**AC servo motor with holding brake and absolute encoder**

**Who needs it**
- We supply axis modules to a large machine builder, who reopens the price every year. Their robot joints, CNC axes and handling cells need a direct-drive motor that also holds a load when power fails.
- Volume: 20,000 a year.

**Performance**
- 1 kW at 2,000 rpm (4.78 N m), 14.3 N m peak, 3,000 rpm at most, from a 220 V three-phase servo drive.
- Shaft load: 980 N radial at the middle of the extension, with 392 N axial either way. Bearings last 10,000 hours at this load and 2,000 rpm.
- The brake holds 7 N m without power; 24 V releases it.
- Position is kept over many turns with the supply off, and resolved to 0.01 degree.
- Smooth at creep speed: magnetic ripple below 2% of rated torque.

**Must fit**
- 130 mm frame: 110 h7 pilot, 6 high; four 9 mm holes on a 145 circle.
- Shaft 22 h6, tip 55 mm before the mounting face; DIN 6885 key 8 x 7 x 40; M6 thread in the end, 22 deep.
- Existing harnesses: four-pin YD28 power, seven-pin 15 mm encoder, three-pin M8 brake.

**Size and mass**
- At most 210 mm behind the mounting face, and 120 mm above the axis without mating plugs.
- At most 9.5 kg.

**Environment and service**
- 0 to 40 °C, IP65. It may bolt straight to an oil-filled gearbox.
- The encoder can be changed with the motor still on its machine.

**Cost and manufacture**
- Works cost at most 170 euros, with brake and encoder.
- The maker builds electric motors. Its winders work through the bore with a 2.5 mm needle, and there is no budget for a new winding line.
- New tooling must pay back within two years.

## Design

**What the shaft asks for**

I measure everything rearward from the mounting face. The radial load acts 27.5 mm in front of it. With bearing centres at 18 and 147 mm, the rear bearing carries 980 × 45.5 / 129 = 346 N and the front one 1,326 N. The front bearing also takes the thrust.

The shaft is C45. At its 22 mm shoulder the moment is 980 × 20.5 mm = 20 N m, which gives 19 MPa of nominal bending. Trebled for the sharp corner that is 57 MPa, and peak torque adds 7 MPa of shear. C45 endures about 250 MPa in rotating bending, so the given diameter is ample and bearing life settles the front end. I take a 6206, 30 x 62 x 16. A wave washer preloads both bearings forward with 120 N, so an outward thrust puts 392 + 120 = 512 N on it. The equivalent load is 0.56 × 1,326 + 1.7 × 512 = 1.61 kN. With a rating of 19.5 kN, life is (19.5 / 1.61)³ = 1,770 million turns, or about 14,700 hours at 2,000 rpm. Lengths can squeeze the washer 0.45 mm further, to 165 N, which leaves 12,800 hours. Behind, a 6204 slides in its seat, so the frame can grow with heat. It carries under 0.6 kN of its 12.7 kN rating and lasts longer.

**Torque within 210 mm**

Distributed windings give a smooth field, but their end turns cross several slots and stand out about 25 mm at each end in this size. One coil per tooth needs 11 mm. That difference of about 28 mm would take a 187 mm motor to the length limit or past it. I choose twelve teeth and eight poles.

The core could be split into segments, which pack more copper. That needs a new winding line and a joining step, and the budget has room for neither. So the laminations are whole rings, with a slot mouth of 3.2 mm for the 2.5 mm needle. The coils leave the needle a lane of 4.2 mm.

The bore is 74 mm and the stack 50 mm. Rated torque asks for a shear of 4.78 / (2π × 0.037² × 0.05) = 11 kPa at the bore, and peak torque for 33 kPa. Surface magnets, 4 mm thick in the middle, should reach that. I estimate 0.87 N m/A with 40 turns a coil and four coils a phase. That means 5.5 A rated, 16.4 A peak (I plan the supply for 5.6 and 17 A), and 0.87 × 314 / √3 = 158 V between lines at 3,000 rpm, which leaves the drive room below 220 V. A phase holds about 24 m of 1 mm wire, or 0.53 ohm, so the cold copper loss is 3 × 5.5² × 0.53 = 48 W.

Twelve slots and eight poles cog every 15 degrees. Two rows of magnets 7.5 degrees apart cancel the main part of it. A continuous skew would need special magnets. Here each rotor lamination has its tab 3.75 degrees off a pole, and the second pack is the first turned over, so one die makes both. A glass-fibre band 0.25 mm thick holds the magnets. At 3,000 rpm a row of eight pulls it to about 9 MPa. The band leaves 0.75 mm of running gap.

**Where the brake goes**

The brake could sit behind the rear bearing. It would then share a space with the encoder, or need another wall and another casting. I put it between the winding and the rear bearing. One end wall then carries the bearing, takes the brake's four M4 screws and, with the shielded bearing in it, keeps brake dust from the encoder on its far side. The bought brake holds 8 N m. A sintered hub, 38 mm square, drives its disc. At 8 N m the hub's key carries 8 / 0.0125 = 640 N, about 21 MPa on its flank.

The encoder is a bought 17-bit multi-turn unit, drawn onto a 1:10 taper and held by a leaf tether. Four screws free its cover, so its own screws can be reached with the motor in place.

**A frame for 20,000 a year**

Flange, housing and rear housing weigh about 1.4 kg in aluminium. Grey iron would add 2.3 kg and break the mass limit.

The stator housing could be die-cast. One degree of draft over its 82 mm would leave 1.4 mm a side to bore away, and the mould would have to pay back too. A 6063 extrusion has no draft, its die is cheap, and its fins and screw ways come free. The cost aim decides for it. The ends carry bearing seats, pockets, ribs and cable wells, so they are A380 die castings, with 0.5 mm of stock on the turned faces. Encoder cover and connector base are castings too.

The housing is shrunk onto the stack at 170 °C, 0.15 to 0.29 mm tight. Aluminium outgrows the steel by 0.00139 mm/K, so the loosest fit grips for another 108 K above 20 °C. A 3 mm pin only sets the angle.

Four M5 x 100 screws tie the ends together. Their heads lie below the mounting face, and 6.8 mm of each enters the rear housing. At 3.5 N m each pulls about 3.5 / (0.2 × 0.005) = 3.5 kN. They run outside the O-rings, so their holes need no sealing.

The shaft is turned, milled, hardened under the seal and ground. Laminations are stamped, and bonded by the varnish on the strip. The tooth insulators are moulded in PA6-GF30, one ring for each end. The balance rings are turned brass, and the base gasket is die-cut.

**Oil, water and leads**

The shaft seal's lip faces outward, because gearbox oil is the worse enemy of a dry brake. O-rings of 1.5 mm sit in 1.15 mm of room, a squeeze of 23%. The gasket under the connector base is clamped from 1 to 0.8 mm.

The power receptacle stands on a turret whose top is 81 mm above the axis. Its own 25 mm bring it to 106 mm. Three leads run down a well to a latched plug on the connection ring, which links the coils. Each has a loop of slack, so the base can be lifted. The earth lead ends on a bare face in the rear well. Bare metal joints earth the other castings.

**Building it on its shaft**

The flange goes on first with its bearing, then the shaft circlip and the seal. The work is turned over, the stator is lowered over the rotor, and the brake hub follows. The rear housing comes last, with brake and bearing already in it. A nest backs the shaft and a sleeve pushes each inner ring, so no press force crosses the balls. The tether's shims are picked and laid in, then the encoder is zeroed with direct current in the winding. The phase and brake plugs go in through the open wells, and the base closes them.

**Check against the brief**

- Rated and peak torque, 3,000 rpm on 220 V: to be tested, since the torque constant is an estimate and continuous heating isn't worked out.
- Shaft loads and life: met for the bearings, at least 12,800 hours by calculation against 10,000; under inward thrust the encoder's tether uses up to 0.4 of its 0.5 mm.
- Brake: met, 8 N m against 7 by the unit's rating, with release at 24 V.
- Position: resolution met, 360 / 131,072 = 0.003 degree against 0.01; the count of turns needs a 3.6 V battery at the drive while the supply is off, which the buyer has yet to confirm.
- Ripple: to be tested.
- Frame, pilot, holes, shaft, key and end thread: met as drawn, 130 mm, 110 h7 x 6, four 9 mm on 145, 22 h6 x 55, 8 x 7 x 40 and M6 x 22.
- Harnesses: met, with the three connectors named.
- Length and height: met, 187 of 210 mm and 106 of 120 mm.
- Mass: estimated at 8.2 kg, to be weighed.
- IP65, gearbox oil, 0 to 40 °C: to be tested, once the housing's fit is mended for the cold.
- Encoder change in place: to be tested. Every screw is reached from behind, but the hub has to be freed from a taper that can lock. So it has an M5 jacking thread, which lets the M4 centre screw through. With that screw out, a 3 x 14 mm pin in the shaft's M4 hole stands 2 mm out, and an M5 x 16 screw pushes the hub off against it. Pin and screw come with each spare encoder. The shims under the tether's feet come loose as well. They belong to the motor, and a dab of grease holds them in place while the new encoder goes on. It then needs zeroing with the brake released; how to free and secure the axis for that is to be worked out.
- Existing winders: met, a 3.2 mm mouth for the 2.5 mm needle.
- Volume: the processes suit 20,000 a year; line capacity is to be tested.
- Works cost and tooling payback: not costed; parts, labour and tools have to be added up against 170 euros and two years before release.

Some weak spots stay open. At 20 °C the tightest shrink fit stresses the housing to about 0.29 / 122 × 69,000 = 164 MPa, close to the lowest yield of 6063-T6. At 0 °C it reaches about 180 MPa if the core doesn't give, so the tightest housings may stretch a little in the cold. The fit's range must be narrowed or a stronger alloy taken, and the stress at the pin's hole worked out. The brake disc has 0.1 mm of play on its hub, so a held axis can rock by almost half a degree. An inward thrust above 120 N overcomes the preload, and the shaft then moves by the front bearing's own play, about 0.2 mm at most. Whether the machines allow this rocking and shift has to be asked of the buyer. Lengths can stack up to 0.45 mm of the encoder tether's 0.5, which alone would leave too little for that movement. So a shim lies under each of the tether's feet, 0.5 mm thick as drawn, on a seat cut 0.5 mm below the cover's joint. A gauge on the shaft's cone measures each motor, and the shims are made up to between 0.1 and 0.9 mm in steps of 0.1. That adds a step at assembly and leaves an error of 0.1 mm at most. With 0.1 mm for the warm frame and 0.2 for the bearing's play, the tether gives 0.4 mm. The shim at the front bearing has to be made up by hand too.

The winding has no temperature sensor and relies on the drive's current limit. At peak current the copper gives off nine times its rated heat, so the drive also trips on a thermal model. I set it to 5.5 A, with a trip after 3 s at 16.4 A and later at less. Hot copper gives off about 72 W at 5.5 A, so those 3 s bring 8 × 72 × 3 = 1,730 J more. That heats the 516 g of copper by about 9 K, and one phase by twice as much if the shaft stands still. How hot 5.5 A itself makes the winding isn't known; a heating test, turning and standing still, has to show it.

I won't release the motor until that test is done. If 5.5 A proves too hot, the trip's setting comes down and the rated torque is missed, until a longer stack uses some of the 23 mm of length left.

design.py (build123d, millimetres) builds the pieces and their assembly, and ends with product, the parts list, where each made piece names the folder of its shop programs. Its other words: bodies: what moves as one, the first standing still; joins: how the copies of a body hold; joints: a tree, each at 0 in the pose drawn; flexible: thin and springy; cables: drawn only; order: each copy with the way it comes from, and how far; show: about six seconds of the product at work; stands: false if it is held, hung or bolted down; mounted: what a wall, door or bench holds; in_place: wound, tied or threaded where it sits; yearly: how many are made in a year; spec: the ratings, loads, sizes and flows of such a product; drives: what moves each axis; tools: tool points with their payload; tolerances: datums, sizes and fits that matter, by piece. Part 1 of 2:

FILE: design.py
"""AC servo motor, 130 mm flange, 1 kW at 2,000 rpm, with holding brake and absolute encoder.

Pieces round the axis are built along z, measured back from the mounting face, with y up.
"""
from functools import cache
from math import atan2, copysign, cos, degrees, radians, sin, tan

from build123d import *


STOCK = 0.5  # on the machined faces of castings
LEAD_IN, PUNCH_CORNER = 0.5, 0.3
EDGE_BREAK = 0.3  # round the mounting face and its holes
CLEAR_M3, CLEAR_M4 = 3.4, 4.5
# Lock washers: bore, outside, thickness
TIE_WASHER, SMALL_WASHER, EARTH_WASHER = (5.1, 9.2, 1.2), (3.1, 5.6, 1), (4.3, 8, 0.5)

# Front flange: 130 frame, pilot 110 h7, four 9 mm holes on 145
FLANGE, FLANGE_CORNER, FLANGE_T, FLANGE_DRAFT = 130, 21, 10, 3
PILOT_D, PILOT_H = 110, 6
BOLT_CIRCLE, BOLT_HOLE = 145, 9
JACK_AT, JACK_THREAD = (-57.5, 43), 5
TIE_AT, TIE_THREAD, TIE_LENGTH, TIE_HOLE = (-33.5, 58), 5, 100, 5.8
TIE_POCKET_W, TIE_SEAT = 12, 8.5
RECESS_D, RECESS_FLOOR, HUB_D, HUB_FACE = 99, 4, 64, -5.5
RIB_W, RIB_TOP, RIBS = 12, -3, 3
SEAL_D, SEAL_W, SEAL_SEAT, SEAL_LIP_D = 45, 7, 7.5, 43
SEAL_WALL, SEAL_CAP, SEAL_EDGE, SEAL_OIL_FLANK, SEAL_AIR_FLANK = 1.5, 2, 3.6, 1.2, 1.8  # the lip behind the seal's cap
TRACK_D = 29.9  # within the seal's 30 h11, and the bearing passes without touching it
FRONT_WALL, INNER_RIB_W, INNER_RIBS = 8, 3, 6
FRONT_BOSS_D, FRONT_BOSS_END, FRONT_ROOM_D = 71, 30.5, 115.8
PLATE_RIM, BOLT_SEAT, POCKET_FLOOR, HUB_POCKET_R, HUB_POCKET_W = 1.6, 7, 2.5, 27.1, 4.4  # cored from behind

# Housing
BODY_D, BODY_FRONT, BODY_REAR = 127, 18.5, 100.5
FIN_TIP, FIN_GROUP_W, FIN_W, FIN_GROOVE = 64.5, 10, 2, 2
EXTRUDED_BORE, FRONT_BORE, STATOR_BORE = 120, 121, 122
SPIGOT_L, SPIGOT_PLAY, ROOM_D = 6, 0.02, 114.6
CORD, GROOVE_W, GROOVE_DEPTH = 1.5, 2.15, 1.15  # O-rings
PIN_D, PIN_L, PIN_HOLE = 3, 6, 2.97

# Rear housing
CONE_START, REAR_FACE, CONE_START_D, REAR_FACE_D = 136, 160, 126, 116
REAR_FINS, REAR_FIN_PITCH, REAR_FIN_T = 13, 6, 3
LUG_END = 113
BLOCK_W, BLOCK_END, BLOCK_DRAFT = 47, 156, 0.7
BLOCK_TOP, BASE_T, BASE_CORNER, BASE_SCREW_X, BASE_SCREW_Z = 68, 3.5, 2, 20, (142, 151.5)
TURRET_W, TURRET_TOP = 35, 81
POWER_Z, POWER_FLANGE, POWER_FLANGE_T, POWER_PITCH, POWER_D, POWER_H = 118, 32, 3, 26, 31, 22
POWER_WELL_D, POWER_PIN_R, POWER_CUP, POWER_RING_D, POWER_GROOVE_W = 24, 6.5, 11, 26, 2.5
SOCKET_Z, BRAKE_SOCKET_D, SOCKET_HOLE, SOCKET_L, SOCKET_CUP, SOCKET_NUT_T = 145, 8, 8.3, 13, 7, 2.5
SOCKET_FLATS, SOCKET_DRAFT = 7, 3
GASKET_T, GASKET_SET = 1, 0.8  # free and clamped
BASE_RIM, RECESS_CORNER, GASKET_LAND, GASKET_PLAY, WELL_FLOOR = 1.5, 4.2, 3, 0.2, 48
CORING_X, CORING_Z, CORING_W, CORING_L, CORING_FLOOR = 18.5, 132.5, 3.6, 7, 59
EARTH_X, EARTH_FACE, EARTH_Z, EARTH_SPOT, LEDGE_EDGE = 10, 62, 141, 9, 5.8  # a ledge in the rear well
END_WALL, REAR_BOSS_D, TAIL_HOLE_D = 156.5, 55, 34
POST_R, POST_D = 33, 8  # six posts on the end wall
BRAKE_POSTS, TETHER_POSTS = (60, 120, 240, 300), (0, 180)
REGISTER_D, REGISTER_BORE, REGISTER_L, REGISTER_PLAY = 82, 75.5, 5.5, 0.1
COVER_SCREW_R, COVER_BOSS_START = 51, 145

# Encoder cover
COVER_D, COVER_END, COVER_WALL, EAR_D, EAR_T = 89, 187, 3, 9, 4
PRY_D, PRY_DEPTH, PRY_H = 12, 2, 1.5  # two notches for a screwdriver
SIGNAL_X, SIGNAL_Z, SIGNAL_PAD, SIGNAL_FLANGE, SIGNAL_FLANGE_T = -20, 174.5, 47, 22, 2
SIGNAL_PITCH, SIGNAL_D, SIGNAL_H = 16, 15, 10
SIGNAL_WELL_D, SIGNAL_CUP = 14, 9

# Bearings: bore, outside, width, inner ring's rim
FRONT_BEARING, FRONT_BEARING_Z = (30, 62, 16, 40.4), 10  # 6206
REAR_BEARING, REAR_BEARING_Z = (20, 47, 14, 28.6), 140  # 6204
JOURNAL_OVER, SEAT_OVER = 0.01, 0.02  # within k6 and H7
BALL_SHARE = 0.3  # a ball's diameter over outside less bore
# Circlips: groove diameter, groove width, thickness, greatest radial width
BORE_CLIP, SHAFT_CLIP, HUB_CLIP = (65, 2.15, 2, 5.5), (28.6, 1.6, 1.5, 3.5), (23.9, 1.3, 1.2, 3)  # DIN 472 and 471
SHIM_BORE, SHIM_T = 50, 0.5

# Stator: 12 teeth
LAMINATION_T, STACK_Z, STACK_L = 0.5, 36, 50
STATOR_ID, SHRINK, TEETH, TOOTH_W, SHOE_BACK, YOKE_FACE = 74, 0.2, 12, 11, 39.6, 53.5
SLOT_MOUTH, SHOE_TIP, NOTCH_W, NOTCH_DEPTH = 3.2, 1.4, 3.1, 3.8  # the mouth passes a winding needle of 2.5
INSULATOR_ID, INSULATOR_OD, INSULATOR_T, BOBBIN_WALL, BOBBIN_CAP, BOBBIN_H, BOBBIN_OUTER_W = 74.4, 114, 1.8, 1.6, 3, 11, 26
PEGS, PEG_R, PEG_D, PEG_L, PEG_HOLE = 3, 55, 2.2, 3, 2.5
LINER_T, LINER_CUFF, WEDGE_T, WEDGE_WING = 0.25, 2.5, 0.5, 2.3
WIRE_D, COIL_BUILD, TAIL_AT = 1, (2.6, 6.3), (49.5, 3.5)
RING_OD, RING_ID, RING_T, TAIL_HOLE = 111, 79, 1.6, 1.3
HEADER_R, HEADER_PITCH, HEADER_PIN, HEADER_HOLE, LEAD_D = 51, 5, 1.2, 1.5, 2.1
HEADER, HEADER_FLOOR, PHASE_PLUG = (16, 7, 10), 2, (14, 5, 14)
PLUG_CONTACT_D, PLUG_COLLAR_D, PLUG_COLLAR_Z, PIN_TIP = 2.4, 3, 10, 8.5
LATCH_W, LATCH_T, LATCH_BARB, LATCH_Z = 3, 0.8, 0.5, 5

# Rotor: 8 poles in two rows
CORE_D, CORE_BORE_PLAY, POLES, STAGGER = 64, 0.06, 8, 7.5
MAGNET_T, MAGNET_EDGE, MAGNET_ARC, NIB_W, NIB_H, BAND_T = 4, 1.3, 41, 2, 0.8, 0.25
TAB_W, TAB_H, TAB_WAY_W, TAB_WAY_DEPTH = 5.9, 2, 6, 2.5
BALANCE_D, BALANCE_T, BALANCE_PRESS, BALANCE_CIRCLE, BALANCE_HOLE = 68, 4, 0.07, 54, 5

# Shaft: end 22 h6 x 55 with a key DIN 6885 A 8 x 7 and an M6 hole; its shoulder stands proud of hub and pilot
SHAFT_D, SHAFT_OUT, SHOULDER_Z, KEY_TURN = 22, 55, -7, -18
KEY_W, KEY_H, KEY_L, KEY_DEPTH, KEY_Z = 8, 7, 40, 4, -33
KEYWAY_W = KEY_W - 0.03  # P9
END_THREAD, END_THREAD_L = 6, 22
COLLAR_D, CORE_SEAT_D, HUB_SEAT_D, NECK_D = 40, 36, 25, 16
TAPER_Z, TAPER_L, TAPER_D, TAPER, TAIL_THREAD_L = 161, 12, 10, 0.1, 10  # encoder cone 1:10

# Brake and encoder
HUB_Z, HUB_L, HUB_AF, HUB_CORNER, HUB_PLAY, HUB_END_PLAY, HUB_KEY_L, HUB_KEYWAY = 93, 20, 38, 6, 0.03, 0.2, 18, 3.3
HUB_LEAD_IN, PUNCH_LAND = 0.8, 0.2
BRAKE_D, BRAKE_Z, BRAKE_SEAT, BRAKE_PILOT_L, DISC_D, DISC_Z, DISC_T, DISC_PLAY = 90, 102, 137, 1.5, 72, 105, 5, 0.1
BRAKE_PLUG_Y, BRAKE_PLUG_W, ENCODER_PLUG_W = 37, 6, 8.2
ENCODER_D, ENCODER_Z, ENCODER_L, ENCODER_HUB_D, ENCODER_SCREW_Z, TETHER_T = 48, 163, 17, 14, 177, 0.5
TETHER_SHIM, ENCODER_JACK = (3.1, 6, 0.5), 5  # shim's bore, outside and thickness; thread in the encoder's hub
LUG_T, LUG_L, LUG_BARREL, LUG_ANGLE = 0.8, 11, 3.6, 172

AXIS_H = FLANGE / 2
STACK_END, STACK_MIDDLE = STACK_Z + STACK_L, STACK_Z + STACK_L / 2
LAMINATIONS = round(STACK_L / LAMINATION_T)
RING_Z, LINER_L = STACK_END + BOBBIN_H, STACK_L + 2 * LINER_CUFF
# The stator is turned by half a tooth, so that the header lies over a slot and under the power well
STATOR_TURN = 180 / TEETH
HEADER_ANGLE, HEADER_Z = 90 - STATOR_TURN, RING_Z + RING_T
FRONT_BEARING_END = FRONT_BEARING_Z + FRONT_BEARING[2]
REAR_BEARING_END = REAR_BEARING_Z + REAR_BEARING[2]
CLIP_GROOVE_END = FRONT_BEARING_END + SHIM_T + BORE_CLIP[2]
CLIP_GROOVE_Z = CLIP_GROOVE_END - BORE_CLIP[1]
COLLAR_END, HUB_END, SHAFT_END = STACK_Z - BALANCE_T, HUB_Z + HUB_L + HUB_END_PLAY, TAPER_Z + TAPER_L
FRONT_RING_Z, REAR_RING_Z, COVER_RING_Z = BODY_FRONT + 2.5, BODY_REAR - 2.5, REAR_FACE + 2.3
TURRET_H, SIGNAL_FACE = TURRET_TOP - BLOCK_TOP, SIGNAL_PAD + GASKET_SET
ENCODER_SEAT = REAR_FACE - TETHER_SHIM[2]  # inside the cover's register, for the tether's shims and the brake's screws
FRONT_SEAT_D, REAR_SEAT_D, STATOR_OD = FRONT_BEARING[1] + SEAT_OVER, REAR_BEARING[1] + SEAT_OVER, STATOR_BORE + SHRINK
# On the connector block, from the middle of the power receptacle; y points forward
BLOCK_L, BLOCK_Y, SOCKET_Y = BLOCK_END - BODY_REAR, POWER_Z - (BODY_REAR + BLOCK_END) / 2, POWER_Z - SOCKET_Z
BASE_SCREWS = [(side * BASE_SCREW_X, POWER_Z - z) for z in BASE_SCREW_Z for side in (1, -1)]
RECESS_W, RECESS_L = BLOCK_W - 2 * BASE_RIM, BLOCK_L - 2 * BASE_RIM
BASE = (Align.CENTER, Align.CENTER, Align.MIN)
TOP = (Align.CENTER, Align.CENTER, Align.MAX)
CUT = Mode.SUBTRACT


def turn(point, angle):
    a = radians(angle)
    return point[0] * cos(a) - point[1] * sin(a), point[0] * sin(a) + point[1] * cos(a)


def polar(radius, angle):
    return turn((radius, 0), angle)


def four(point):
    return [turn(point, a) for a in (0, 90, 180, 270)]


def square(pitch):
    return four((pitch / 2, pitch / 2))


def level(z):
    return Plane.XY.offset(z)


def deck(x, height, z):
    """A plane that faces up, on top of the motor."""
    return Plane((x, height, z), x_dir=(1, 0, 0), z_dir=(0, 1, 0))


def profile(*points, plane=Plane.XZ):
    """A closed outline; a point's third number rounds that corner."""
    with BuildSketch(plane) as outline:
        Polygon(*[p[:2] for p in points], align=None)
        for p in (p for p in points if len(p) > 2):
            fillet(outline.vertices().sort_by_distance(p[:2])[0], p[2])
    return outline.sketch


def tapped(thread, depth, drill, drilled):
    """Half section of a blind tapped hole from z = 0 down, with the drill's point."""
    return profile((0, 0), (thread / 2, 0), (thread / 2, -depth), (drill / 2, -depth), (drill / 2, -drilled), (0, -drilled - drill / 2 * tan(radians(20))))


@cache
def blind_hole(thread, depth, drill, drilled):
    with BuildPart() as hole:
        revolve(tapped(thread, depth, drill, drilled), Axis.Z)
    return hole.part


# Thread, its depth, tap drill, its depth
END_HOLE, TAIL_HOLE_M4 = (END_THREAD, END_THREAD_L, 5, END_THREAD_L + 3), (4, TAIL_THREAD_L, 3.3, TAIL_THREAD_L + 2)
HOLE_M4, HOLE_M3, BLOCK_HOLE, HOLE_M25 = (4, 9.5, 3.3, 11.5), (3, 7, 2.5, 8), (3, 8.8, 2.5, 9.7), (2.5, 4, 2.05, 4.8)
TIE_TAP = (TIE_THREAD, 8.4, 4.2, 9.7)
COVER_SCREWS = four(polar(COVER_SCREW_R, 45))
BOLTS = four(polar(BOLT_CIRCLE / 2, 45))
BRAKE_SCREWS, TETHER_SCREWS = ([polar(POST_R, a) for a in angles] for angles in (BRAKE_POSTS, TETHER_POSTS))
PRY_NOTCHES = [polar((COVER_D + PRY_D) / 2 - PRY_DEPTH, a) for a in (0, 180)]
PEG_PLACES = [polar(PEG_R, k * 360 / PEGS) for k in range(PEGS)]
HEADER_PINS = [turn((HEADER_R, k * HEADER_PITCH), HEADER_ANGLE) for k in (-1, 0, 1)]
PIN_SEAT = Rot(0, 0, STATOR_TURN) * deck(0, -BODY_D / 2, STACK_MIDDLE).location
FIN_GROUPS = [Rot(0, 0, a) * Pos(side * TIE_AT[0], 0) for a in (0, 90, 180, 270) for side in (1, -1)]


def spigot(bore, face, ring, length, play=SPIGOT_PLAY):
    """Outline of a spigot from its joint face to its end, with the O-ring's groove and a lead-in."""
    r, root, end, sign = (bore - play) / 2, bore / 2 - GROOVE_DEPTH, face + length, length / abs(length)
    near, far = ring - sign * GROOVE_W / 2, ring + sign * GROOVE_W / 2
    return [(r, face), (r, near), (root, near), (root, far), (r, far), (r, end - sign * LEAD_IN), (r - LEAD_IN, end)]


# Turned outlines, as radius and z
PILOT = [(PILOT_D / 2 - LEAD_IN, -PILOT_H), (PILOT_D / 2, LEAD_IN - PILOT_H), (PILOT_D / 2, 0)]
SEAL_BORE = [(SEAL_D / 2 + LEAD_IN, HUB_FACE), (SEAL_D / 2, HUB_FACE + LEAD_IN), (SEAL_D / 2, SEAL_SEAT)]
FRONT_SPIGOT = spigot(FRONT_BORE, BODY_FRONT, FRONT_RING_Z, SPIGOT_L)
REAR_SPIGOT = spigot(STATOR_BORE, BODY_REAR, REAR_RING_Z, -SPIGOT_L)
COVER_SPIGOT = spigot(REGISTER_D, REAR_FACE, COVER_RING_Z, REGISTER_L, REGISTER_PLAY)
REAR_BORE = [(POST_R + POST_D, BRAKE_SEAT), (REAR_SEAT_D / 2 + LEAD_IN, BRAKE_SEAT), (REAR_SEAT_D / 2, BRAKE_SEAT + LEAD_IN), (REAR_SEAT_D / 2, END_WALL), (TAIL_HOLE_D / 2, END_WALL), (TAIL_HOLE_D / 2, REAR_FACE + 1)]
COVER_BORE = [(REGISTER_D / 2 + LEAD_IN, REAR_FACE), (REGISTER_D / 2, REAR_FACE + 2 * LEAD_IN), (REGISTER_D / 2, REAR_FACE + REGISTER_L + 0.5)]


def body_outline(z, grow=0):
    """The round body with its eight fin groups."""
    with BuildSketch(level(z)) as outline:
        Circle(BODY_D / 2 + grow)
        with Locations(*[place * Pos(0, FIN_TIP - 8) for place in FIN_GROUPS]):
            RectangleRounded(FIN_GROUP_W + 2 * grow, 16 + 2 * grow, 0.6 + grow)
        fillet([v for v in outline.vertices() if abs(Vector(v.X, v.Y).length - BODY_D / 2 - grow) < 0.01 and abs(v.X * v.Y) > 1], 1)
    return outline.sketch


def plate_pockets(z, inset):
    """The pockets in the back of the plate: one in each corner, where the bolt's head seats, and two in each side."""
    with BuildSketch(level(z)) as pockets:
        RectangleRounded(FLANGE - 2 * (PLATE_RIM + inset), FLANGE - 2 * (PLATE_RIM + inset), FLANGE_CORNER - PLATE_RIM - inset)
        Circle(BODY_D / 2 + 0.4 + inset, mode=CUT)
        for place, width in zip(FIN_GROUPS, (TIE_POCKET_W + 3, FIN_GROUP_W + 0.8) * 4):
            with Locations(place):
                Rectangle(width + 2 * inset, FLANGE, align=(Align.CENTER, Align.MIN), mode=CUT)
        fillet([v for v in pockets.vertices() if max(abs(v.X), abs(v.Y)) < FLANGE / 2 - PLATE_RIM - 3 or min(abs(v.X), abs(v.Y)) < FLANGE / 2 - FLANGE_CORNER - 0.1], 0.8 - inset)
    return sorted(pockets.sketch.faces(), key=lambda f: atan2(f.center().Y, f.center().X))


def flange_recess():
    """The ring round the hub, less its three ribs."""
    hub, recess = HUB_D / 2, RECESS_D / 2
    with BuildPart() as room:
        revolve(profile((0, -PILOT_H - 1), (recess + 0.1, -PILOT_H - 1), (recess - 0.5, RECESS_FLOOR), (hub + 1, RECESS_FLOOR), (hub, HUB_FACE, 1), (0, HUB_FACE)), Axis.Z)
        for angle in range(-90, 270, 360 // RIBS):
            across = Plane((*polar(hub - 3, angle), 0), x_dir=(*polar(1, angle + 90), 0), z_dir=(*polar(1, angle), 0))
            rib = profile((-RIB_W / 2 - 0.7, RECESS_FLOOR + 1), (-RIB_W / 2, RIB_TOP, 0.8), (RIB_W / 2, RIB_TOP, 0.8), (RIB_W / 2 + 0.7, RECESS_FLOOR + 1), plane=across)
            extrude(rib, amount=recess - hub + 5, dir=across.z_dir, mode=CUT)
        fillet(room.edges().group_by(Axis.Z)[-1], 1.5)
    return room.part


@cache
def flange_casting():
    """Die casting, parted at the rear edge of the plate."""
    bore, lip, boss, room = FRONT_BEARING[1] / 2, SEAL_LIP_D / 2, FRONT_BOSS_D / 2, FRONT_ROOM_D / 2
    spigot_end, shoulder, groove = BODY_FRONT + SPIGOT_L + STOCK, FRONT_BEARING_Z + STOCK, RECESS_D / 2 + 3
    with BuildPart() as inside:
        revolve(profile((boss - 0.1, FRONT_BOSS_END + 1), (boss + 0.9, FRONT_WALL, 2), (groove - 0.3, FRONT_WALL, 1.5), (groove, POCKET_FLOOR, 1.5), (room - 0.6, POCKET_FLOOR, 1.5), (room + 0.1, FRONT_BOSS_END + 1)), Axis.Z)
        with BuildSketch(level(POCKET_FLOOR - 1)):
            with PolarLocations((boss + room) / 2, INNER_RIBS):
                Rectangle(room - boss + 4, INNER_RIB_W + 1.2)
        extrude(amount=BODY_FRONT - POCKET_FLOOR + 1, taper=2.5, mode=CUT)
    with BuildPart() as flange:
        with BuildSketch(level(FLANGE_T)):
            RectangleRounded(FLANGE, FLANGE, FLANGE_CORNER)
        extrude(amount=-FLANGE_T - STOCK, taper=FLANGE_DRAFT)
        # Pockets behind the plate
        for mouth, floor in zip(plate_pockets(FLANGE_T, 0), plate_pockets(BOLT_SEAT, 0.3)):
            loft([mouth, floor], ruled=True, mode=CUT)
        loft([body_outline(FLANGE_T, 0.25), body_outline(BODY_FRONT + STOCK)], ruled=True)
        revolve(profile((0, -PILOT_H), (PILOT_D / 2 + 0.3, -PILOT_H), (PILOT_D / 2 + 0.6, 0), (FRONT_BORE / 2 + 0.6, BODY_FRONT), (FRONT_BORE / 2 + 0.3, spigot_end),
                        (boss + 0.5, spigot_end), (boss, FRONT_BOSS_END), (0, FRONT_BOSS_END)), Axis.Z)
        add(flange_recess(), mode=CUT)
        # Ribbed room for the coil ends, and the cored bore
        add(inside.part, mode=CUT)
        revolve(profile((0, -PILOT_H), (SEAL_D / 2 - 0.3, -PILOT_H), (SEAL_D / 2 - 0.8, SEAL_SEAT - STOCK), (lip - 0.4, SEAL_SEAT - STOCK), (lip - 0.5, FLANGE_T), (lip - 0.45, shoulder),
                        (bore - 1, shoulder, 0.8), (bore - 0.3, FRONT_BOSS_END), (0, FRONT_BOSS_END)), Axis.Z, mode=CUT)
        # Hub and ribs are hollow from behind
        with BuildSketch(level(shoulder + 0.1)):
            with PolarLocations(0, INNER_RIBS, 30):
                SlotArc(Edge.make_circle(HUB_POCKET_R, start_angle=-21, end_angle=21), HUB_POCKET_W)
        extrude(amount=HUB_FACE + 4.5 - shoulder, taper=3, mode=CUT)
        with BuildSketch(level(FRONT_WALL + 1)):
            with PolarLocations((HUB_D + RECESS_D) / 4 + 1.8, RIBS, -90):
                RectangleRounded(11, 5.5, 2)
        extrude(amount=RIB_TOP + 2.5 - FRONT_WALL, taper=4, mode=CUT)
        # Open pockets for the tie screws' heads
        with BuildSketch(level(-2 * STOCK)):
            with PolarLocations(0, 4), Locations((TIE_AT[0], TIE_AT[1] + TIE_POCKET_W / 2)):
                SlotCenterToCenter(TIE_POCKET_W, TIE_POCKET_W + 0.5, rotation=90)
        extrude(amount=TIE_SEAT + 2 * STOCK, taper=3.5, mode=CUT)
        # Cored holes: for the bolts, and in all eight lugs
        with Locations(level(-STOCK)), Locations(*BOLTS):
            Cone(BOLT_HOLE / 2 - 0.3, BOLT_HOLE / 2 - 0.85, FLANGE_T + STOCK, align=BASE, mode=CUT)
        with Locations(level(BODY_FRONT + STOCK)), Locations(*[place * Pos(0, TIE_AT[1]) for place in FIN_GROUPS]):
            Cone(TIE_HOLE / 2 - 0.9, TIE_HOLE / 2 - 0.3, BODY_FRONT - POCKET_FLOOR, align=TOP, mode=CUT)
    return flange.part


def mounting_face(flange):
    return flange.faces().filter_by(Plane.XY).filter_by_position(Axis.Z, -0.01, 0.01).sort_by(SortBy.AREA)[-1]


def make_front_flange():
    bore, far = FRONT_SEAT_D / 2, FLANGE
    groove = BORE_CLIP[0] / 2
    spigot_end = BODY_FRONT + SPIGOT_L
    with BuildPart() as flange:
        add(flange_casting())
        revolve(profile(*PILOT, (far, 0), (far, -PILOT_H - 1), (PILOT_D / 2 - LEAD_IN - 1, -PILOT_H - 1)), Axis.Z, mode=CUT)
        revolve(profile((far, BODY_FRONT), *FRONT_SPIGOT, (ROOM_D / 2 - 2, spigot_end), (ROOM_D / 2 - 2, spigot_end + 2), (far, spigot_end + 2)), Axis.Z, mode=CUT)
        # Seal bore, bearing seat and circlip groove
        revolve(profile((0, HUB_FACE - 1), (SEAL_D / 2 + LEAD_IN + 1, HUB_FACE - 1), *SEAL_BORE[1:], (SEAL_LIP_D / 2, SEAL_SEAT), (SEAL_LIP_D / 2, FRONT_BEARING_Z),
                        (bore, FRONT_BEARING_Z), (bore, CLIP_GROOVE_Z), (groove, CLIP_GROOVE_Z), (groove, CLIP_GROOVE_END), (bore, CLIP_GROOVE_END),
                        (bore, FRONT_BOSS_END - LEAD_IN), (bore + LEAD_IN + 1, FRONT_BOSS_END + 1), (0, FRONT_BOSS_END + 1)), Axis.Z, mode=CUT)
        with Locations(*BOLTS):
            Cylinder(BOLT_HOLE / 2, FLANGE_T + 1, align=BASE, mode=CUT)
        with Locations(*four(JACK_AT)):
            Cylinder(JACK_THREAD / 2, FLANGE_T + 1, align=BASE, mode=CUT)
        with Locations(*four(TIE_AT)):
            Cylinder(TIE_HOLE / 2, BODY_FRONT + 1, align=BASE, mode=CUT)
        chamfer([e for e in mounting_face(flange).edges() if (e @ 0).length > PILOT_D / 2 + 1], EDGE_BREAK)
    return flange.part


@cache
def housing_section():
    """The extruded section: three fins over each of eight screw ways, so that it fits in any quarter turn."""
    with BuildSketch() as section:
        add(body_outline(0))
        with Locations(*[place * Pos(side * FIN_W, FIN_TIP) for place in FIN_GROUPS for side in (1, -1)]):
            SlotOverall(2 * FIN_GROOVE, FIN_W, rotation=90, mode=CUT)
        fillet([v for v in section.vertices() if abs(max(abs(v.X), abs(v.Y)) - FIN_TIP) < 0.01 and abs(min(abs(v.X), abs(v.Y)) + TIE_AT[0]) < 2 * FIN_W], 0.6)
        with Locations(*[place * Pos(0, TIE_AT[1]) for place in FIN_GROUPS]):
            Circle(TIE_HOLE / 2, mode=CUT)
        Circle(EXTRUDED_BORE / 2, mode=CUT)
    return section.sketch


def make_housing():
    front, rear = FRONT_BORE / 2, STATOR_BORE / 2
    with BuildPart() as housing:
        extrude(Pos(0, 0, BODY_FRONT) * housing_section(), amount=BODY_REAR - BODY_FRONT)
        revolve(profile((0, BODY_FRONT), (front + LEAD_IN, BODY_FRONT), (front, BODY_FRONT + 2 * LEAD_IN), (front, STACK_Z), (rear, STACK_Z), (rear, BODY_REAR - 2 * LEAD_IN), (rear + LEAD_IN, BODY_REAR), (0, BODY_REAR)), Axis.Z, mode=CUT)
        # Pin hole underneath
        with Locations(PIN_SEAT * Pos(0, 0, -1)):
            Cylinder(PIN_HOLE / 2, PIN_L, align=BASE, mode=CUT)
    return housing.part


def rear_wells():
    """The two cable wells in the connector block, which a slide forms from above. They leave the gasket its land beside every screw."""
    keep, mouth = CLEAR_M3 / 2 + GASKET_LAND, BLOCK_TOP + 1.2
    front, rear = POWER_Z + POWER_PITCH / 2 + keep, BLOCK_END - BASE_RIM - GASKET_LAND
    with BuildPart() as wells:
        with BuildSketch(deck(0, mouth, POWER_Z)) as mouths:
            Circle(POWER_WELL_D / 2)
            RectangleRounded(RECESS_W - 2 * GASKET_LAND, POWER_PITCH - 2 * keep, 2)
            fillet([v for v in mouths.vertices() if abs(Vector(v.X, v.Y).length - POWER_WELL_D / 2) < 0.01], 3)
            with Locations((0, POWER_Z - (front + rear) / 2)):
                RectangleRounded(2 * (BASE_SCREW_X - keep), rear - front, 2)
        extrude(amount=WELL_FLOOR - mouth, taper=2)
        # The ledge for the earth screw
        ledge = profile((LEDGE_EDGE - 0.7, WELL_FLOOR - 1), (BLOCK_W, WELL_FLOOR - 1), (BLOCK_W, EARTH_FACE + STOCK), (LEDGE_EDGE, EARTH_FACE + STOCK), plane=level(front - 1))
        extrude(ledge, amount=rear - front + 2, dir=(0, 0, 1), mode=CUT)
        # Blind pockets core the thick places between the wells
        with BuildSketch(deck(0, mouth, CORING_Z)):
            with GridLocations(2 * CORING_X, 1, 2, 1):
                SlotOverall(CORING_L, CORING_W, rotation=90)
        extrude(amount=CORING_FLOOR - mouth, taper=2.5)
    return wells.part


def rear_room():
    """The room for the brake, round the bearing boss with its posts and ribs."""
    tip, seat, room, boss, bore = BODY_REAR - SPIGOT_L - STOCK, BRAKE_SEAT - STOCK, ROOM_D / 2, REAR_BOSS_D / 2, REAR_BEARING[1] / 2
    with BuildPart() as inside:
        revolve(profile((0, tip - 1), (room + 0.3, tip - 1), (room - 0.4, CONE_START, 20), (REAR_FACE_D / 2 - 3.5, END_WALL, 2), (boss + 0.8, END_WALL, 2), (boss, seat), (bore - 0.3, seat), (bore - 0.9, END_WALL - STOCK, 0.8),
                        (TAIL_HOLE_D / 2 - 0.3, END_WALL - STOCK), (TAIL_HOLE_D / 2 - 0.6, REAR_FACE + STOCK), (0, REAR_FACE + STOCK)), Axis.Z)
        # Under the connector block the room doesn't narrow, which keeps the block's corners thin
        with BuildSketch(level(CONE_START - 4)):
            Circle(room - 0.4)
            with Locations((0, room)):
                Rectangle(2 * BASE_SCREW_X, 20, mode=Mode.INTERSECT)
        extrude(amount=BLOCK_END - CONE_START, taper=0.8)
        with BuildSketch(level(END_WALL + 1)):
            with PolarLocations(POST_R, 6):
                Circle(POST_D / 2 + 0.5)
                Rectangle(POST_R - boss + 2, 5, align=(Align.MAX, Align.CENTER))
        extrude(amount=seat - END_WALL - 1, taper=1.5, mode=CUT)
        with BuildSketch(level(END_WALL + 1)):
            with PolarLocations(POST_R, 6):
                Rectangle(room - POST_R + 2, INNER_RIB_W + 0.4, align=(Align.MIN, Align.CENTER))
        extrude(amount=-7, taper=3, mode=CUT)
        # Bosses for the cover's screws
        with BuildSketch(level(END_WALL + 1)):
            with PolarLocations(COVER_SCREW_R + 6, 4, 45):
                SlotCenterToCenter(12, POST_D + 0.2)
        extrude(amount=COVER_BOSS_START - END_WALL - 1, taper=3, mode=CUT)
    return inside.part


@cache
def rear_blank():
    """The rear housing before the slide enters: a cup, parted at the joint face."""
    face, end, tip = BODY_REAR - STOCK, REAR_FACE + STOCK, BODY_REAR - SPIGOT_L - STOCK
    body, cone, ring_end = BODY_D / 2, CONE_START_D / 2, REAR_FACE + REGISTER_L + STOCK
    slope = (body - cone) / (CONE_START - face)
    with BuildPart() as flutes:
        revolve(profile((cone + 0.2, CONE_START - 1), (REAR_FACE_D / 2 - 0.3, end + 1), (body + 2, end + 1), (body + 2, CONE_START - 1)), Axis.Z)
        with BuildSketch(level(CONE_START - 2)):
            with GridLocations(1, REAR_FIN_PITCH, 1, REAR_FINS):
                Rectangle(2 * BODY_D, REAR_FIN_T + 0.2)
        extrude(amount=end - CONE_START + 4, taper=1, mode=CUT)
    with BuildPart() as block:
        with BuildSketch(level(face)):
            with Locations((0, BLOCK_TOP + 1)):
                Rectangle(BLOCK_W + 0.6, 25, align=(Align.CENTER, Align.MAX))
        extrude(amount=BLOCK_END - face, taper=BLOCK_DRAFT)
        fillet(block.faces().sort_by(Axis.Z)[-1].edges().filter_by(Axis.Y), BASE_CORNER)
    with BuildPart() as lug:
        with BuildSketch(level(face)):
            with Locations((TIE_AT[0], FIN_TIP)):
                RectangleRounded(FIN_GROUP_W + 0.4, 20, 3.2, align=(Align.CENTER, Align.MAX))
        extrude(amount=LUG_END - face, taper=1.5)
        fillet(lug.faces().sort_by(Axis.Z)[-1].edges(), 2)
    with BuildPart() as cup:
        revolve(profile((0, tip), (STATOR_BORE / 2 + 0.3, tip), (STATOR_BORE / 2 + 0.6, face), (body, face), (body - slope * (end - face), end, 1.5), (REGISTER_D / 2 + 0.6, end, 0.6), (REGISTER_D / 2 + 0.3, ring_end),
                        (REGISTER_BORE / 2 - 0.3, ring_end), (REGISTER_BORE / 2 - 0.7, ENCODER_SEAT + STOCK, 0.6), (0, ENCODER_SEAT + STOCK)), Axis.Z)
        add(flutes.part, mode=CUT)
        add(block.part)
        with PolarLocations(0, 4):
            add(lug.part)
        add(rear_room(), mode=CUT)
        # Cored leads of the tapped holes
        with Locations(level(face)), Locations(*four(TIE_AT)):
            Cone(1.8, 1.3, TIE_TAP[3], align=BASE, mode=CUT)
        with Locations(level(end)), Locations(*COVER_SCREWS):
            Cone(1.05, 1.45, 7, align=TOP, mode=CUT)
    return cup.part


@cache
def rear_casting():
    with BuildPart() as casting:
        add(rear_blank())
        add(rear_wells(), mode=CUT)
    return casting.part


def make_rear_housing():
    far, tip = FLANGE, BODY_REAR - SPIGOT_L
    ring_end = REAR_FACE + REGISTER_L
    with BuildPart() as housing:
        add(rear_casting())
        revolve(profile((far, BODY_REAR), *REAR_SPIGOT, (0, tip), (0, tip - 2), (far, tip - 2)), Axis.Z, mode=CUT)
        # Brake seat and bearing seat
        revolve(profile((0, BRAKE_SEAT - 2), (POST_R + POST_D, BRAKE_SEAT - 2), *REAR_BORE, (0, REAR_FACE + 1)), Axis.Z, mode=CUT)
        # Register for the cover and seat for the encoder
        revolve(profile((far, REAR_FACE), *COVER_SPIGOT, (REGISTER_BORE / 2, ring_end), (REGISTER_BORE / 2, ENCODER_SEAT), (0, ENCODER_SEAT), (0, ring_end + 2), (far, ring_end + 2)), Axis.Z, mode=CUT)
        # Seat for the connector base
        with Locations(deck(0, BLOCK_TOP, POWER_Z)):
            Box(2 * BLOCK_W, 2 * BLOCK_L, 3, align=BASE, mode=CUT)
            with Locations(*square(POWER_PITCH), *BASE_SCREWS):
                add(blind_hole(*BLOCK_HOLE), mode=CUT)
        with Locations(*[Pos(*p, BODY_REAR) * Rot(180, 0, 0) for p in four(TIE_AT)]):
            add(blind_hole(*TIE_TAP), mode=CUT)
        with Locations(level(REAR_FACE)):
            with Locations(*COVER_SCREWS):
                add(blind_hole(*HOLE_M4), mode=CUT)
            with Locations(*TETHER_SCREWS):
                add(blind_hole(*HOLE_M3), mode=CUT)
            with Locations(*BRAKE_SCREWS):
                Cylinder(CLEAR_M4 / 2, REAR_FACE - BRAKE_SEAT, align=TOP, mode=CUT)
        # Bare spot face and thread for the earth screw
        with Locations(deck(EARTH_X, EARTH_FACE, EARTH_Z)):
            Cylinder(EARTH_SPOT / 2, 2 * STOCK, align=BASE, mode=CUT)
            Cylinder(HOLE_M4[0] / 2, HOLE_M4[1], align=TOP, mode=CUT)
    return housing.part


def cover_well(above=0):
    """The cable well under the encoder receptacle, which a slide forms from above."""
    with BuildPart() as well:
        with BuildSketch(deck(SIGNAL_X, SIGNAL_PAD + above + 2, SIGNAL_Z)):
            Circle(SIGNAL_WELL_D / 2 + above * tan(radians(2)))
        extrude(amount=26 - SIGNAL_PAD - above - 2, taper=2)
    return well.part


@cache
def cover_blank():
    """The encoder cover before the slide enters, parted at its mouth."""
    face, outer, inner = REAR_FACE - STOCK, COVER_D / 2, REGISTER_D / 2
    with BuildPart() as cover:
        revolve(profile((0, face), (outer, face), (outer - 0.7, COVER_END, 4), (0, COVER_END)), Axis.Z)
        with BuildSketch(level(face)):
            with PolarLocations(COVER_SCREW_R - 5, 4, 45):
                SlotCenterToCenter(10, EAR_D)
        extrude(amount=EAR_T + STOCK, taper=3)
        with BuildPart(mode=Mode.PRIVATE) as pad:
            with BuildSketch(level(face)):
                with Locations((SIGNAL_X, SIGNAL_PAD + 0.9)):
                    RectangleRounded(SIGNAL_FLANGE + 1, 22, 1.5, align=(Align.CENTER, Align.MAX))
            extrude(amount=SIGNAL_Z + SIGNAL_FLANGE / 2 + 0.5 - face, taper=1)
            fillet(pad.faces().sort_by(Axis.Z)[-1].edges(), 0.5)
        add(pad.part)
        # Cored under the pad
        with Locations(level(face)), Locations((SIGNAL_X - 6, SIGNAL_PAD - 8.5)):
            Cone(2.4, 2, 4, align=BASE, mode=CUT)
        revolve(profile((0, face), (inner - 0.3, face), (inner - 1.2, COVER_END - COVER_WALL, 2), (0, COVER_END - COVER_WALL)), Axis.Z, mode=CUT)
    return cover.part


@cache
def cover_casting():
    with BuildPart() as casting:
        add(cover_blank())
        add(cover_well(), mode=CUT)
    return casting.part


def make_encoder_cover():
    with BuildPart() as cover:
        add(cover_casting())
        revolve(profile((0, REAR_FACE - 1), (FLANGE, REAR_FACE - 1), (FLANGE, REAR_FACE), *COVER_BORE, (0, COVER_BORE[-1][1])), Axis.Z, mode=CUT)
        with Locations(level(REAR_FACE)), Locations(*COVER_SCREWS):
            Cylinder(CLEAR_M4 / 2, EAR_T + 1, align=BASE, mode=CUT)
        with Locations(level(REAR_FACE)), Locations(*PRY_NOTCHES):
            Cylinder(PRY_D / 2, PRY_H, align=BASE, mode=CUT)
        with Locations(deck(SIGNAL_X, SIGNAL_PAD, SIGNAL_Z)):
            Box(2 * SIGNAL_FLANGE, 2 * SIGNAL_FLANGE, 3, align=BASE, mode=CUT)
            with Locations(*square(SIGNAL_PITCH)):
                add(blind_hole(*HOLE_M25), mode=CUT)
    return cover.part


def base_recess(z, inset=0):
    with BuildSketch(level(z)) as recess:
        with Locations((0, BLOCK_Y)):
            RectangleRounded(RECESS_W - 2 * inset, RECESS_L - 2 * inset, RECESS_CORNER - inset)
    return recess.sketch


@cache
def base_casting():
    """The lid of the connector block, with a turret for the power receptacle and a hole for the brake socket."""
    height = TURRET_H + 2 * STOCK
    with BuildPart() as base:
        with BuildSketch(level(-STOCK)):
            with Locations((0, BLOCK_Y)):
                RectangleRounded(BLOCK_W, BLOCK_L, BASE_CORNER)
        extrude(amount=BASE_T + STOCK, taper=2)
        with BuildSketch(level(-STOCK)):
            RectangleRounded(TURRET_W + 0.4, TURRET_W, BASE_CORNER + 0.5)
        extrude(amount=height, taper=2)
        root = base.edges().filter_by_position(Axis.Z, BASE_T - 0.01, BASE_T + 0.01)
        fillet([e for e in root if abs(e.center().X) < TURRET_W / 2 + 0.5 and e.center().Y > -TURRET_W / 2 and (e.geom_type == GeomType.CIRCLE or e.center().Y < TURRET_W / 4)], 0.5)
        extrude(base_recess(-STOCK, STOCK), amount=GASKET_SET, taper=10, mode=CUT)
        with Locations(level(-STOCK)):
            Cone(POWER_WELL_D / 2 + 0.7, POWER_WELL_D / 2, height, align=BASE, mode=CUT)
            with Locations(*square(POWER_PITCH)):
                Cone(CLEAR_M3 / 2 + 0.4, CLEAR_M3 / 2, height, align=BASE, mode=CUT)
            with Locations(*BASE_SCREWS):
                Cone(CLEAR_M3 / 2 + 0.2, CLEAR_M3 / 2, BASE_T + STOCK, align=BASE, mode=CUT)
        # Two flats in its hole keep the brake socket from turning
        mouth = SOCKET_HOLE + 2 * (BASE_T + STOCK) * tan(radians(SOCKET_DRAFT))
        with BuildSketch(level(-STOCK)):
            with Locations((0, SOCKET_Y)):
                Circle(mouth / 2)
                Rectangle(SOCKET_FLATS + mouth - BRAKE_SOCKET_D, 2 * mouth, mode=Mode.INTERSECT)
        extrude(amount=BASE_T + STOCK, taper=SOCKET_DRAFT, mode=CUT)
    return base.part


def make_connector_base():
    """Its rim seats bare on the block and the receptacle bare on its turret: that earths both, and sets the seals' squeeze."""
    with BuildPart() as base:
        add(base_casting())
        split(bisect_by=level(0))
        split(bisect_by=level(TURRET_H), keep=Keep.BOTTOM)
        # Recess for the gasket and groove for the O-ring
        extrude(base_recess(0), amount=GASKET_SET, mode=CUT)
        with BuildSketch(level(TURRET_H)):
            Circle(POWER_RING_D / 2 + POWER_GROOVE_W)
            Circle(POWER_RING_D / 2, mode=CUT)
        extrude(amount=-GROOVE_DEPTH, mode=CUT)
    return base.part


def make_base_gasket():
    """50 Shore A. It also seals the brake socket, whose collar clamps it under the base."""
    with BuildPart() as gasket:
        with BuildSketch():
            add(base_recess(0, GASKET_PLAY))
            Circle(POWER_WELL_D / 2, mode=CUT)
            with Locations((0, SOCKET_Y)):
                Circle(BRAKE_SOCKET_D / 2, mode=CUT)
            with Locations(*square(POWER_PITCH)[2:]):
                Circle(CLEAR_M3 / 2, mode=CUT)
            # The screws near the edge lie in notches, which the base's rim closes
            with Locations(*[(x, y + 3) for x, y in square(POWER_PITCH)[:2]]):
                SlotCenterToCenter(6, CLEAR_M3, rotation=90, mode=CUT)
            with Locations(*[(x + copysign(3, x), y) for x, y in BASE_SCREWS[:2]]):
                SlotCenterToCenter(6, CLEAR_M3, mode=CUT)
            with Locations(*[(x + copysign(3, x), y - 3) for x, y in BASE_SCREWS[2:]]):
                RectangleRounded(6 + CLEAR_M3, 6 + CLEAR_M3, CLEAR_M3 / 2, mode=CUT)
        extrude(amount=GASKET_T)
    return gasket.part


def shaft_outline():
    """Radius and z from the tip to the tail, without the circlip grooves."""
    out, front, collar = SHAFT_D / 2, (FRONT_BEARING[0] + JOURNAL_OVER) / 2, COLLAR_D / 2
    core, hub, rear, neck, c = CORE_SEAT_D / 2, HUB_SEAT_D / 2, (REAR_BEARING[0] + JOURNAL_OVER) / 2, NECK_D / 2, LEAD_IN
    track, tail = TRACK_D / 2, (TAPER_D - TAPER * TAPER_L) / 2
    return [(out - 1, -SHAFT_OUT), (out, 1 - SHAFT_OUT), (out, SHOULDER_Z), (track - 0.8, SHOULDER_Z), (track, SHOULDER_Z + 2),
            (track, FRONT_BEARING_Z - SHAFT_CLIP[1]), (front, FRONT_BEARING_Z), (front, FRONT_BEARING_END),
            (collar, FRONT_BEARING_END), (collar, COLLAR_END), (core, COLLAR_END), (core, HUB_Z - 2), (core - c, HUB_Z), (hub, HUB_Z), (hub, REAR_BEARING_Z - c), (hub - c, REAR_BEARING_Z),
            (rear, REAR_BEARING_Z), (rear, END_WALL - 1), (rear - c, END_WALL), (neck, END_WALL), (neck, TAPER_Z), (TAPER_D / 2, TAPER_Z), (tail, SHAFT_END)]


# Diameter, start and width
SHAFT_GROOVES = [(SHAFT_CLIP[0], FRONT_BEARING_Z - SHAFT_CLIP[1], SHAFT_CLIP[1]), (HUB_CLIP[0], HUB_END, HUB_CLIP[1])]
# Floor, middle, length and width: output key, hub key, and the open way for the laminations' tabs
KEYWAYS = [(SHAFT_D / 2 - KEY_DEPTH, KEY_Z, KEY_L, KEYWAY_W), (HUB_SEAT_D / 2 - KEY_DEPTH, HUB_Z + HUB_L / 2, HUB_KEY_L, KEYWAY_W),
           (CORE_SEAT_D / 2 - TAB_WAY_DEPTH, (STACK_Z - 3 + HUB_Z + TAB_WAY_W) / 2, HUB_Z + TAB_WAY_W - STACK_Z + 3, TAB_WAY_W)]


def make_shaft():
    with BuildPart() as shaft:
        revolve(profile((0, -SHAFT_OUT), *shaft_outline(), (0, SHAFT_END)), Axis.Z)
        for d, start, width in SHAFT_GROOVES:
            revolve(profile((d / 2, start), (d / 2 + 2, start), (d / 2 + 2, start + width), (d / 2, start + width)), Axis.Z, mode=CUT)
        for floor, middle, length, width in KEYWAYS:
            with BuildSketch(deck(0, floor, middle)):
                SlotOverall(length, width, rotation=90)
            extrude(amount=KEY_H, mode=CUT)
        with Locations(Pos(0, 0, -SHAFT_OUT) * Rot(180, 0, 0)):
            add(blind_hole(*END_HOLE), mode=CUT)
        with Locations(level(SHAFT_END)):
            add(blind_hole(*TAIL_HOLE_M4), mode=CUT)
    return shaft.part


def slot_outline():
    """One stator slot about the x axis, open to the bore."""
    half = 180 / TEETH
    side = [(STATOR_ID / 2 - 2, -SLOT_MOUTH / 2), (STATOR_ID / 2 + SHOE_TIP, -SLOT_MOUTH / 2), turn((SHOE_BACK, TOOTH_W / 2), -half), turn((YOKE_FACE, TOOTH_W / 2), -half)]
    return [*side, (YOKE_FACE / cos(radians(half)), 0), *[(x, -y) for x, y in reversed(side)]]


def slot_section():
    return profile(*[(*p, PUNCH_CORNER) for p in slot_outline()], plane=Plane.XY)


def make_stator_lamination():
    with BuildPart() as lamination:
        with BuildSketch():
            Circle(STATOR_OD / 2)
            Circle(STATOR_ID / 2, mode=CUT)
            with PolarLocations(0, TEETH, 180 / TEETH):
                add(slot_section(), mode=CUT)
            with Locations(*PEG_PLACES):
                Circle(PEG_HOLE / 2, mode=CUT)
            with Locations((0, -STATOR_BORE / 2)):
                RectangleRounded(NOTCH_W, 2 * NOTCH_DEPTH, PUNCH_CORNER, mode=CUT)
        extrude(amount=LAMINATION_T)
    return lamination.part


NIB_ANGLE = 180 / POLES + STAGGER / 2


def make_rotor_lamination():
    """The tab lies half the stagger off a pole, so the second stack is the first turned over."""
    with BuildPart() as lamination:
        with BuildSketch():
            Circle(CORE_D / 2)
            with PolarLocations(CORE_D / 2, POLES, NIB_ANGLE):
                RectangleRounded(2 * NIB_H, NIB_W, PUNCH_CORNER)
            Circle((CORE_SEAT_D + CORE_BORE_PLAY) / 2, mode=CUT)
            with Locations((0, CORE_SEAT_D / 2)):
                RectangleRounded(TAB_W, 2 * TAB_H, PUNCH_CORNER)
        extrude(amount=LAMINATION_T)
    return lamination.part


def make_tooth_insulator():
    """One ring covers the ends of all teeth: z = 0 lies on the stack. Each tooth has a rounded crown between two flanges, and the slots stay open."""
    with BuildSketch() as plate:
        Circle(INSULATOR_OD / 2)
        Circle(INSULATOR_ID / 2, mode=CUT)
        with PolarLocations(0, TEETH, 180 / TEETH):
            add(slot_section(), mode=CUT)
    with BuildPart() as bobbin:
        with BuildSketch(level(INSULATOR_T)):
            add(plate.sketch)
            Polygon((0, 0), polar(SHOE_BACK, -180 / TEETH), (SHOE_BACK - 0.2, -TOOTH_W / 2), (SHOE_BACK - 0.2, TOOTH_W / 2), polar(SHOE_BACK, 180 / TEETH), align=None, mode=Mode.INTERSECT)
            with Locations((YOKE_FACE, 0)):
                Rectangle(BOBBIN_WALL, BOBBIN_OUTER_W, align=(Align.MIN, Align.CENTER))
        extrude(amount=BOBBIN_H - INSULATOR_T, taper=0.7)
        v, edge = TOOTH_W / 2, BOBBIN_CAP - INSULATOR_T - 0.1
        crown = profile((-v, INSULATOR_T), (v, INSULATOR_T), (v, BOBBIN_CAP, edge), (-v, BOBBIN_CAP, edge), plane=Plane.YZ.offset(SHOE_BACK - 1))
        extrude(crown, amount=YOKE_FACE - SHOE_BACK + 1.5, dir=(1, 0, 0))
    with BuildPart() as insulator:
        extrude(plate.sketch, amount=INSULATOR_T)
        with PolarLocations(0, TEETH):
            add(bobbin.part)
        with Locations(*PEG_PLACES):
            Cone(PEG_D / 2 - 0.15, PEG_D / 2, PEG_L, align=TOP)
    return insulator.part


def make_slot_liner():
    """It lines the whole slot from one shoe's tip to the other, and its cuffs stand out at both ends of the stack."""
    with BuildPart() as liner:
        with BuildSketch():
            add(slot_section())
            offset(amount=-LINER_T, mode=CUT)
            Rectangle(2 * SHOE_BACK, SLOT_MOUTH + 0.2, mode=CUT)
        extrude(amount=LINER_L / 2, both=True)
    return liner.part


def make_slot_wedge():
    """Pushed into the needle's lane after winding: its wings shut the slot's mouth, and its blade parts the two phases."""
    tip, root = (Vector(p) for p in slot_outline()[1:3])
    along = (root - tip).normalized()
    inward = Vector(-along.Y, along.X)
    wing = [tip + inward * LINER_T, tip + inward * LINER_T + along * WEDGE_WING, tip + inward * (LINER_T + WEDGE_T) + along * WEDGE_WING, tip + inward * (LINER_T + WEDGE_T)]
    side = [*[(p.X, p.Y) for p in wing], (wing[-1].X, -WEDGE_T / 2), (YOKE_FACE / cos(radians(180 / TEETH)) - 2 * LINER_T, -WEDGE_T / 2)]
    with BuildPart() as wedge:
        extrude(profile(*side, *[(x, -y) for x, y in reversed(side)], plane=Plane.XY), amount=LINER_L / 2, both=True)
    return wedge.part

def make_coil():
    """40 turns about the tooth on the x axis, which leave the needle a lane of 4.2; both ends stand up through the connection ring."""
    width, length = TOOTH_W + 2 * LINER_T, STACK_L + 2 * BOBBIN_CAP
    ends = (SHOE_BACK + 0.35, YOKE_FACE - 0.35)
    with BuildPart() as coil:
        for x, build in zip(ends, COIL_BUILD):
            with BuildSketch(Plane.YZ.offset(x)):
                RectangleRounded(width + 2 * build, length + 2 * build, build + 1.2)
        loft(ruled=True)
        with BuildSketch(Plane.YZ.offset(SHOE_BACK)):
            RectangleRounded(width, length, BOBBIN_CAP - LINER_CUFF)
        extrude(amount=YOKE_FACE - SHOE_BACK, mode=CUT)
        with Locations(*[(TAIL_AT[0], side * TAIL_AT[1], length / 2 + 2) for side in (1, -1)]):
            Cylinder(WIRE_D / 2, RING_Z + RING_T + 1 - STACK_MIDDLE - length / 2 - 2, align=BASE)
    return coil.part


TOOTH_ANGLES = [k * 360 / TEETH for k in range(TEETH)]


def make_connection_ring():
    with BuildPart() as ring:
        with BuildSketch():
            Circle(RING_OD / 2)
            Circle(RING_ID / 2, mode=CUT)
            with Locations(*[turn((TAIL_AT[0], side * TAIL_AT[1]), a) for a in TOOTH_ANGLES for side in (1, -1)]):
                Circle(TAIL_HOLE / 2, mode=CUT)
            with Locations(*HEADER_PINS):
                Circle(HEADER_HOLE / 2, mode=CUT)
        extrude(amount=RING_T)
    return ring.part


def phase_plug_section(z, play=0):
    """One cut corner keys the plug."""
    x, y = (size / 2 + play for size in PHASE_PLUG[:2])
    return profile((1.5 - x, -y), (x, -y), (x, y), (-x, y), (-x, 1.5 - y), plane=level(z))


def make_phase_header():
    """z = 0 lies on the board; y points outward, where a ramp catches the plug's latch."""
    width, depth, height = HEADER
    with BuildPart() as header:
        Box(width, depth, height, align=BASE)
        extrude(phase_plug_section(HEADER_FLOOR, 0.05), amount=height, mode=CUT)
        extrude(profile((depth / 2, LATCH_Z), (depth / 2 + LATCH_BARB, LATCH_Z), (depth / 2, LATCH_Z + 2), plane=Plane.YZ), amount=LATCH_W / 2, both=True)
        with GridLocations(HEADER_PITCH, 1, 3, 1):
            Cylinder(HEADER_PIN / 2, HEADER_FLOOR, align=BASE, mode=CUT)
    return header.part


def make_header_pin():
    with BuildPart() as pin:
        with Locations(level(PIN_TIP)):
            Cylinder(HEADER_PIN / 2, PIN_TIP + RING_T + 1, align=TOP)
        chamfer(pin.edges().filter_by(GeomType.CIRCLE), 0.3)
    return pin.part


def plug_contact_outline():
    r, collar, end = PLUG_CONTACT_D / 2, PLUG_COLLAR_D / 2, HEADER_FLOOR + PHASE_PLUG[2]
    return [(r, HEADER_FLOOR), (r, PLUG_COLLAR_Z), (collar, PLUG_COLLAR_Z), (collar, PLUG_COLLAR_Z + 1), (r, PLUG_COLLAR_Z + 1), (r, end), (0, end)]


def make_plug_contact():
    """A sprung socket for the header's pin, the collar that keeps it in the plug, and the crimp on its lead."""
    with BuildPart() as contact:
        revolve(profile(*plug_contact_outline(), (0, PIN_TIP + 0.5), (HEADER_PIN / 2, PIN_TIP + 0.5), (HEADER_PIN / 2, HEADER_FLOOR)), Axis.Z)
    return contact.part


def make_phase_plug():
    """In the header's coordinates, with its latch arm."""
    face, end = HEADER[1] / 2, HEADER_FLOOR + PHASE_PLUG[2]
    arm, hook = face + LATCH_BARB + 0.1, LATCH_Z - 0.05
    with BuildPart() as cavity:
        revolve(profile((0, HEADER_FLOOR), *plug_contact_outline()), Axis.Z)
    with BuildPart() as plug:
        extrude(phase_plug_section(HEADER_FLOOR), amount=PHASE_PLUG[2])
        latch = profile((0, end), (0, end - 2), (arm, end - 2), (arm, hook), (face + 0.05, hook), (face + 0.05, hook - 0.5), (arm, hook - 2), (arm + LATCH_T, hook - 2), (arm + LATCH_T, end), plane=Plane.YZ)
        extrude(latch, amount=LATCH_W / 2, both=True)
        with GridLocations(HEADER_PITCH, 1, 3, 1):
            add(cavity.part, mode=CUT)
    return plug.part


def make_magnet():
    """Thick in the middle and thin at the edges, against cogging."""
    r, a = CORE_D / 2, MAGNET_ARC / 2
    with BuildPart() as magnet:
        with BuildSketch():
            with BuildLine():
                ThreePointArc(polar(r, -a), (r, 0), polar(r, a))
                Line(polar(r, a), polar(r + MAGNET_EDGE, a))
                ThreePointArc(polar(r + MAGNET_EDGE, a), (r + MAGNET_T, 0), polar(r + MAGNET_EDGE, -a))
                Line(polar(r + MAGNET_EDGE, -a), polar(r, -a))
            make_face()
        extrude(amount=STACK_L / 2)
    return magnet.part


def sleeve(bore, outside, length, edge=0):
    with BuildPart() as ring:
        with BuildSketch():
            Circle(outside / 2)
            Circle(bore / 2, mode=CUT)
        extrude(amount=length)
        if edge:
            chamfer(ring.edges().filter_by(GeomType.CIRCLE), edge)
    return ring.part


def make_magnet_band():
    return sleeve(CORE_D + 2 * MAGNET_T, CORE_D + 2 * (MAGNET_T + BAND_T), STACK_L)


def make_balance_ring():
    with BuildPart() as ring:
        add(sleeve(CORE_SEAT_D - BALANCE_PRESS, BALANCE_D, BALANCE_T, LEAD_IN))
        with PolarLocations(BALANCE_CIRCLE / 2, POLES):
            Cylinder(BALANCE_HOLE / 2, BALANCE_T, align=BASE, mode=CUT)
    return ring.part


@cache
def hub_blank():
    """As sintered: a square that drives the brake disc, with a lead-in for it, and stock in bore and keyway."""
    square_end = HUB_L - HUB_LEAD_IN
    with BuildPart() as blank:
        with BuildSketch():
            RectangleRounded(HUB_AF, HUB_AF, HUB_CORNER, rotation=45)
        extrude(amount=square_end)
        with BuildSketch(level(square_end)):
            RectangleRounded(HUB_AF - 2 * PUNCH_LAND, HUB_AF - 2 * PUNCH_LAND, HUB_CORNER - PUNCH_LAND, rotation=45)
        extrude(amount=HUB_LEAD_IN, taper=45)
        extrude(hub_rod(), amount=HUB_L, mode=CUT)
    return blank.part


def hub_rod():
    with BuildSketch() as section:
        Circle(HUB_SEAT_D / 2 - 0.3)
        RectangleRounded(HUB_SEAT_D / 2 + HUB_KEYWAY - 0.3, KEY_W - 0.6, PUNCH_CORNER, align=(Align.MIN, Align.CENTER))
    return section.sketch


def make_brake_hub():
    """Its keyway DIN 6885 is P9, tight on the key."""
    bore = HUB_SEAT_D + HUB_PLAY
    with BuildPart() as hub:
        add(hub_blank())
        Cylinder(bore / 2, HUB_L, align=BASE, mode=CUT)
        Cone(bore / 2 + LEAD_IN, bore / 2 - LEAD_IN, 2 * LEAD_IN, align=BASE, mode=CUT)
        Box(HUB_SEAT_D / 2 + HUB_KEYWAY, KEYWAY_W, HUB_L, align=(Align.MIN, Align.CENTER, Align.MIN), mode=CUT)
    return hub.part


def make_key(length):
    with BuildPart() as key:
        with BuildSketch():
            SlotOverall(length, KEY_W, rotation=90)
        extrude(amount=KEY_H)
        chamfer(key.faces().sort_by(Axis.Z)[-1].edges(), 0.3)
    return key.part


def ball_track(bearing, play=0):
    """The section that the balls sweep."""
    bore, outside, width, _ = bearing
    with BuildSketch(Plane.XZ) as track:
        with Locations(((bore + outside) / 4, width / 2)):
            Circle(BALL_SHARE * (outside - bore) / 2 + play)
    return track.sketch


def make_inner_ring(bearing):
    bore, _, width, rim = bearing
    with BuildPart() as ring:
        revolve(profile((bore / 2, 0, 0.6), (rim / 2, 0), (rim / 2, width), (bore / 2, width, 0.6)) - ball_track(bearing, 0.1), Axis.Z)
    return ring.part
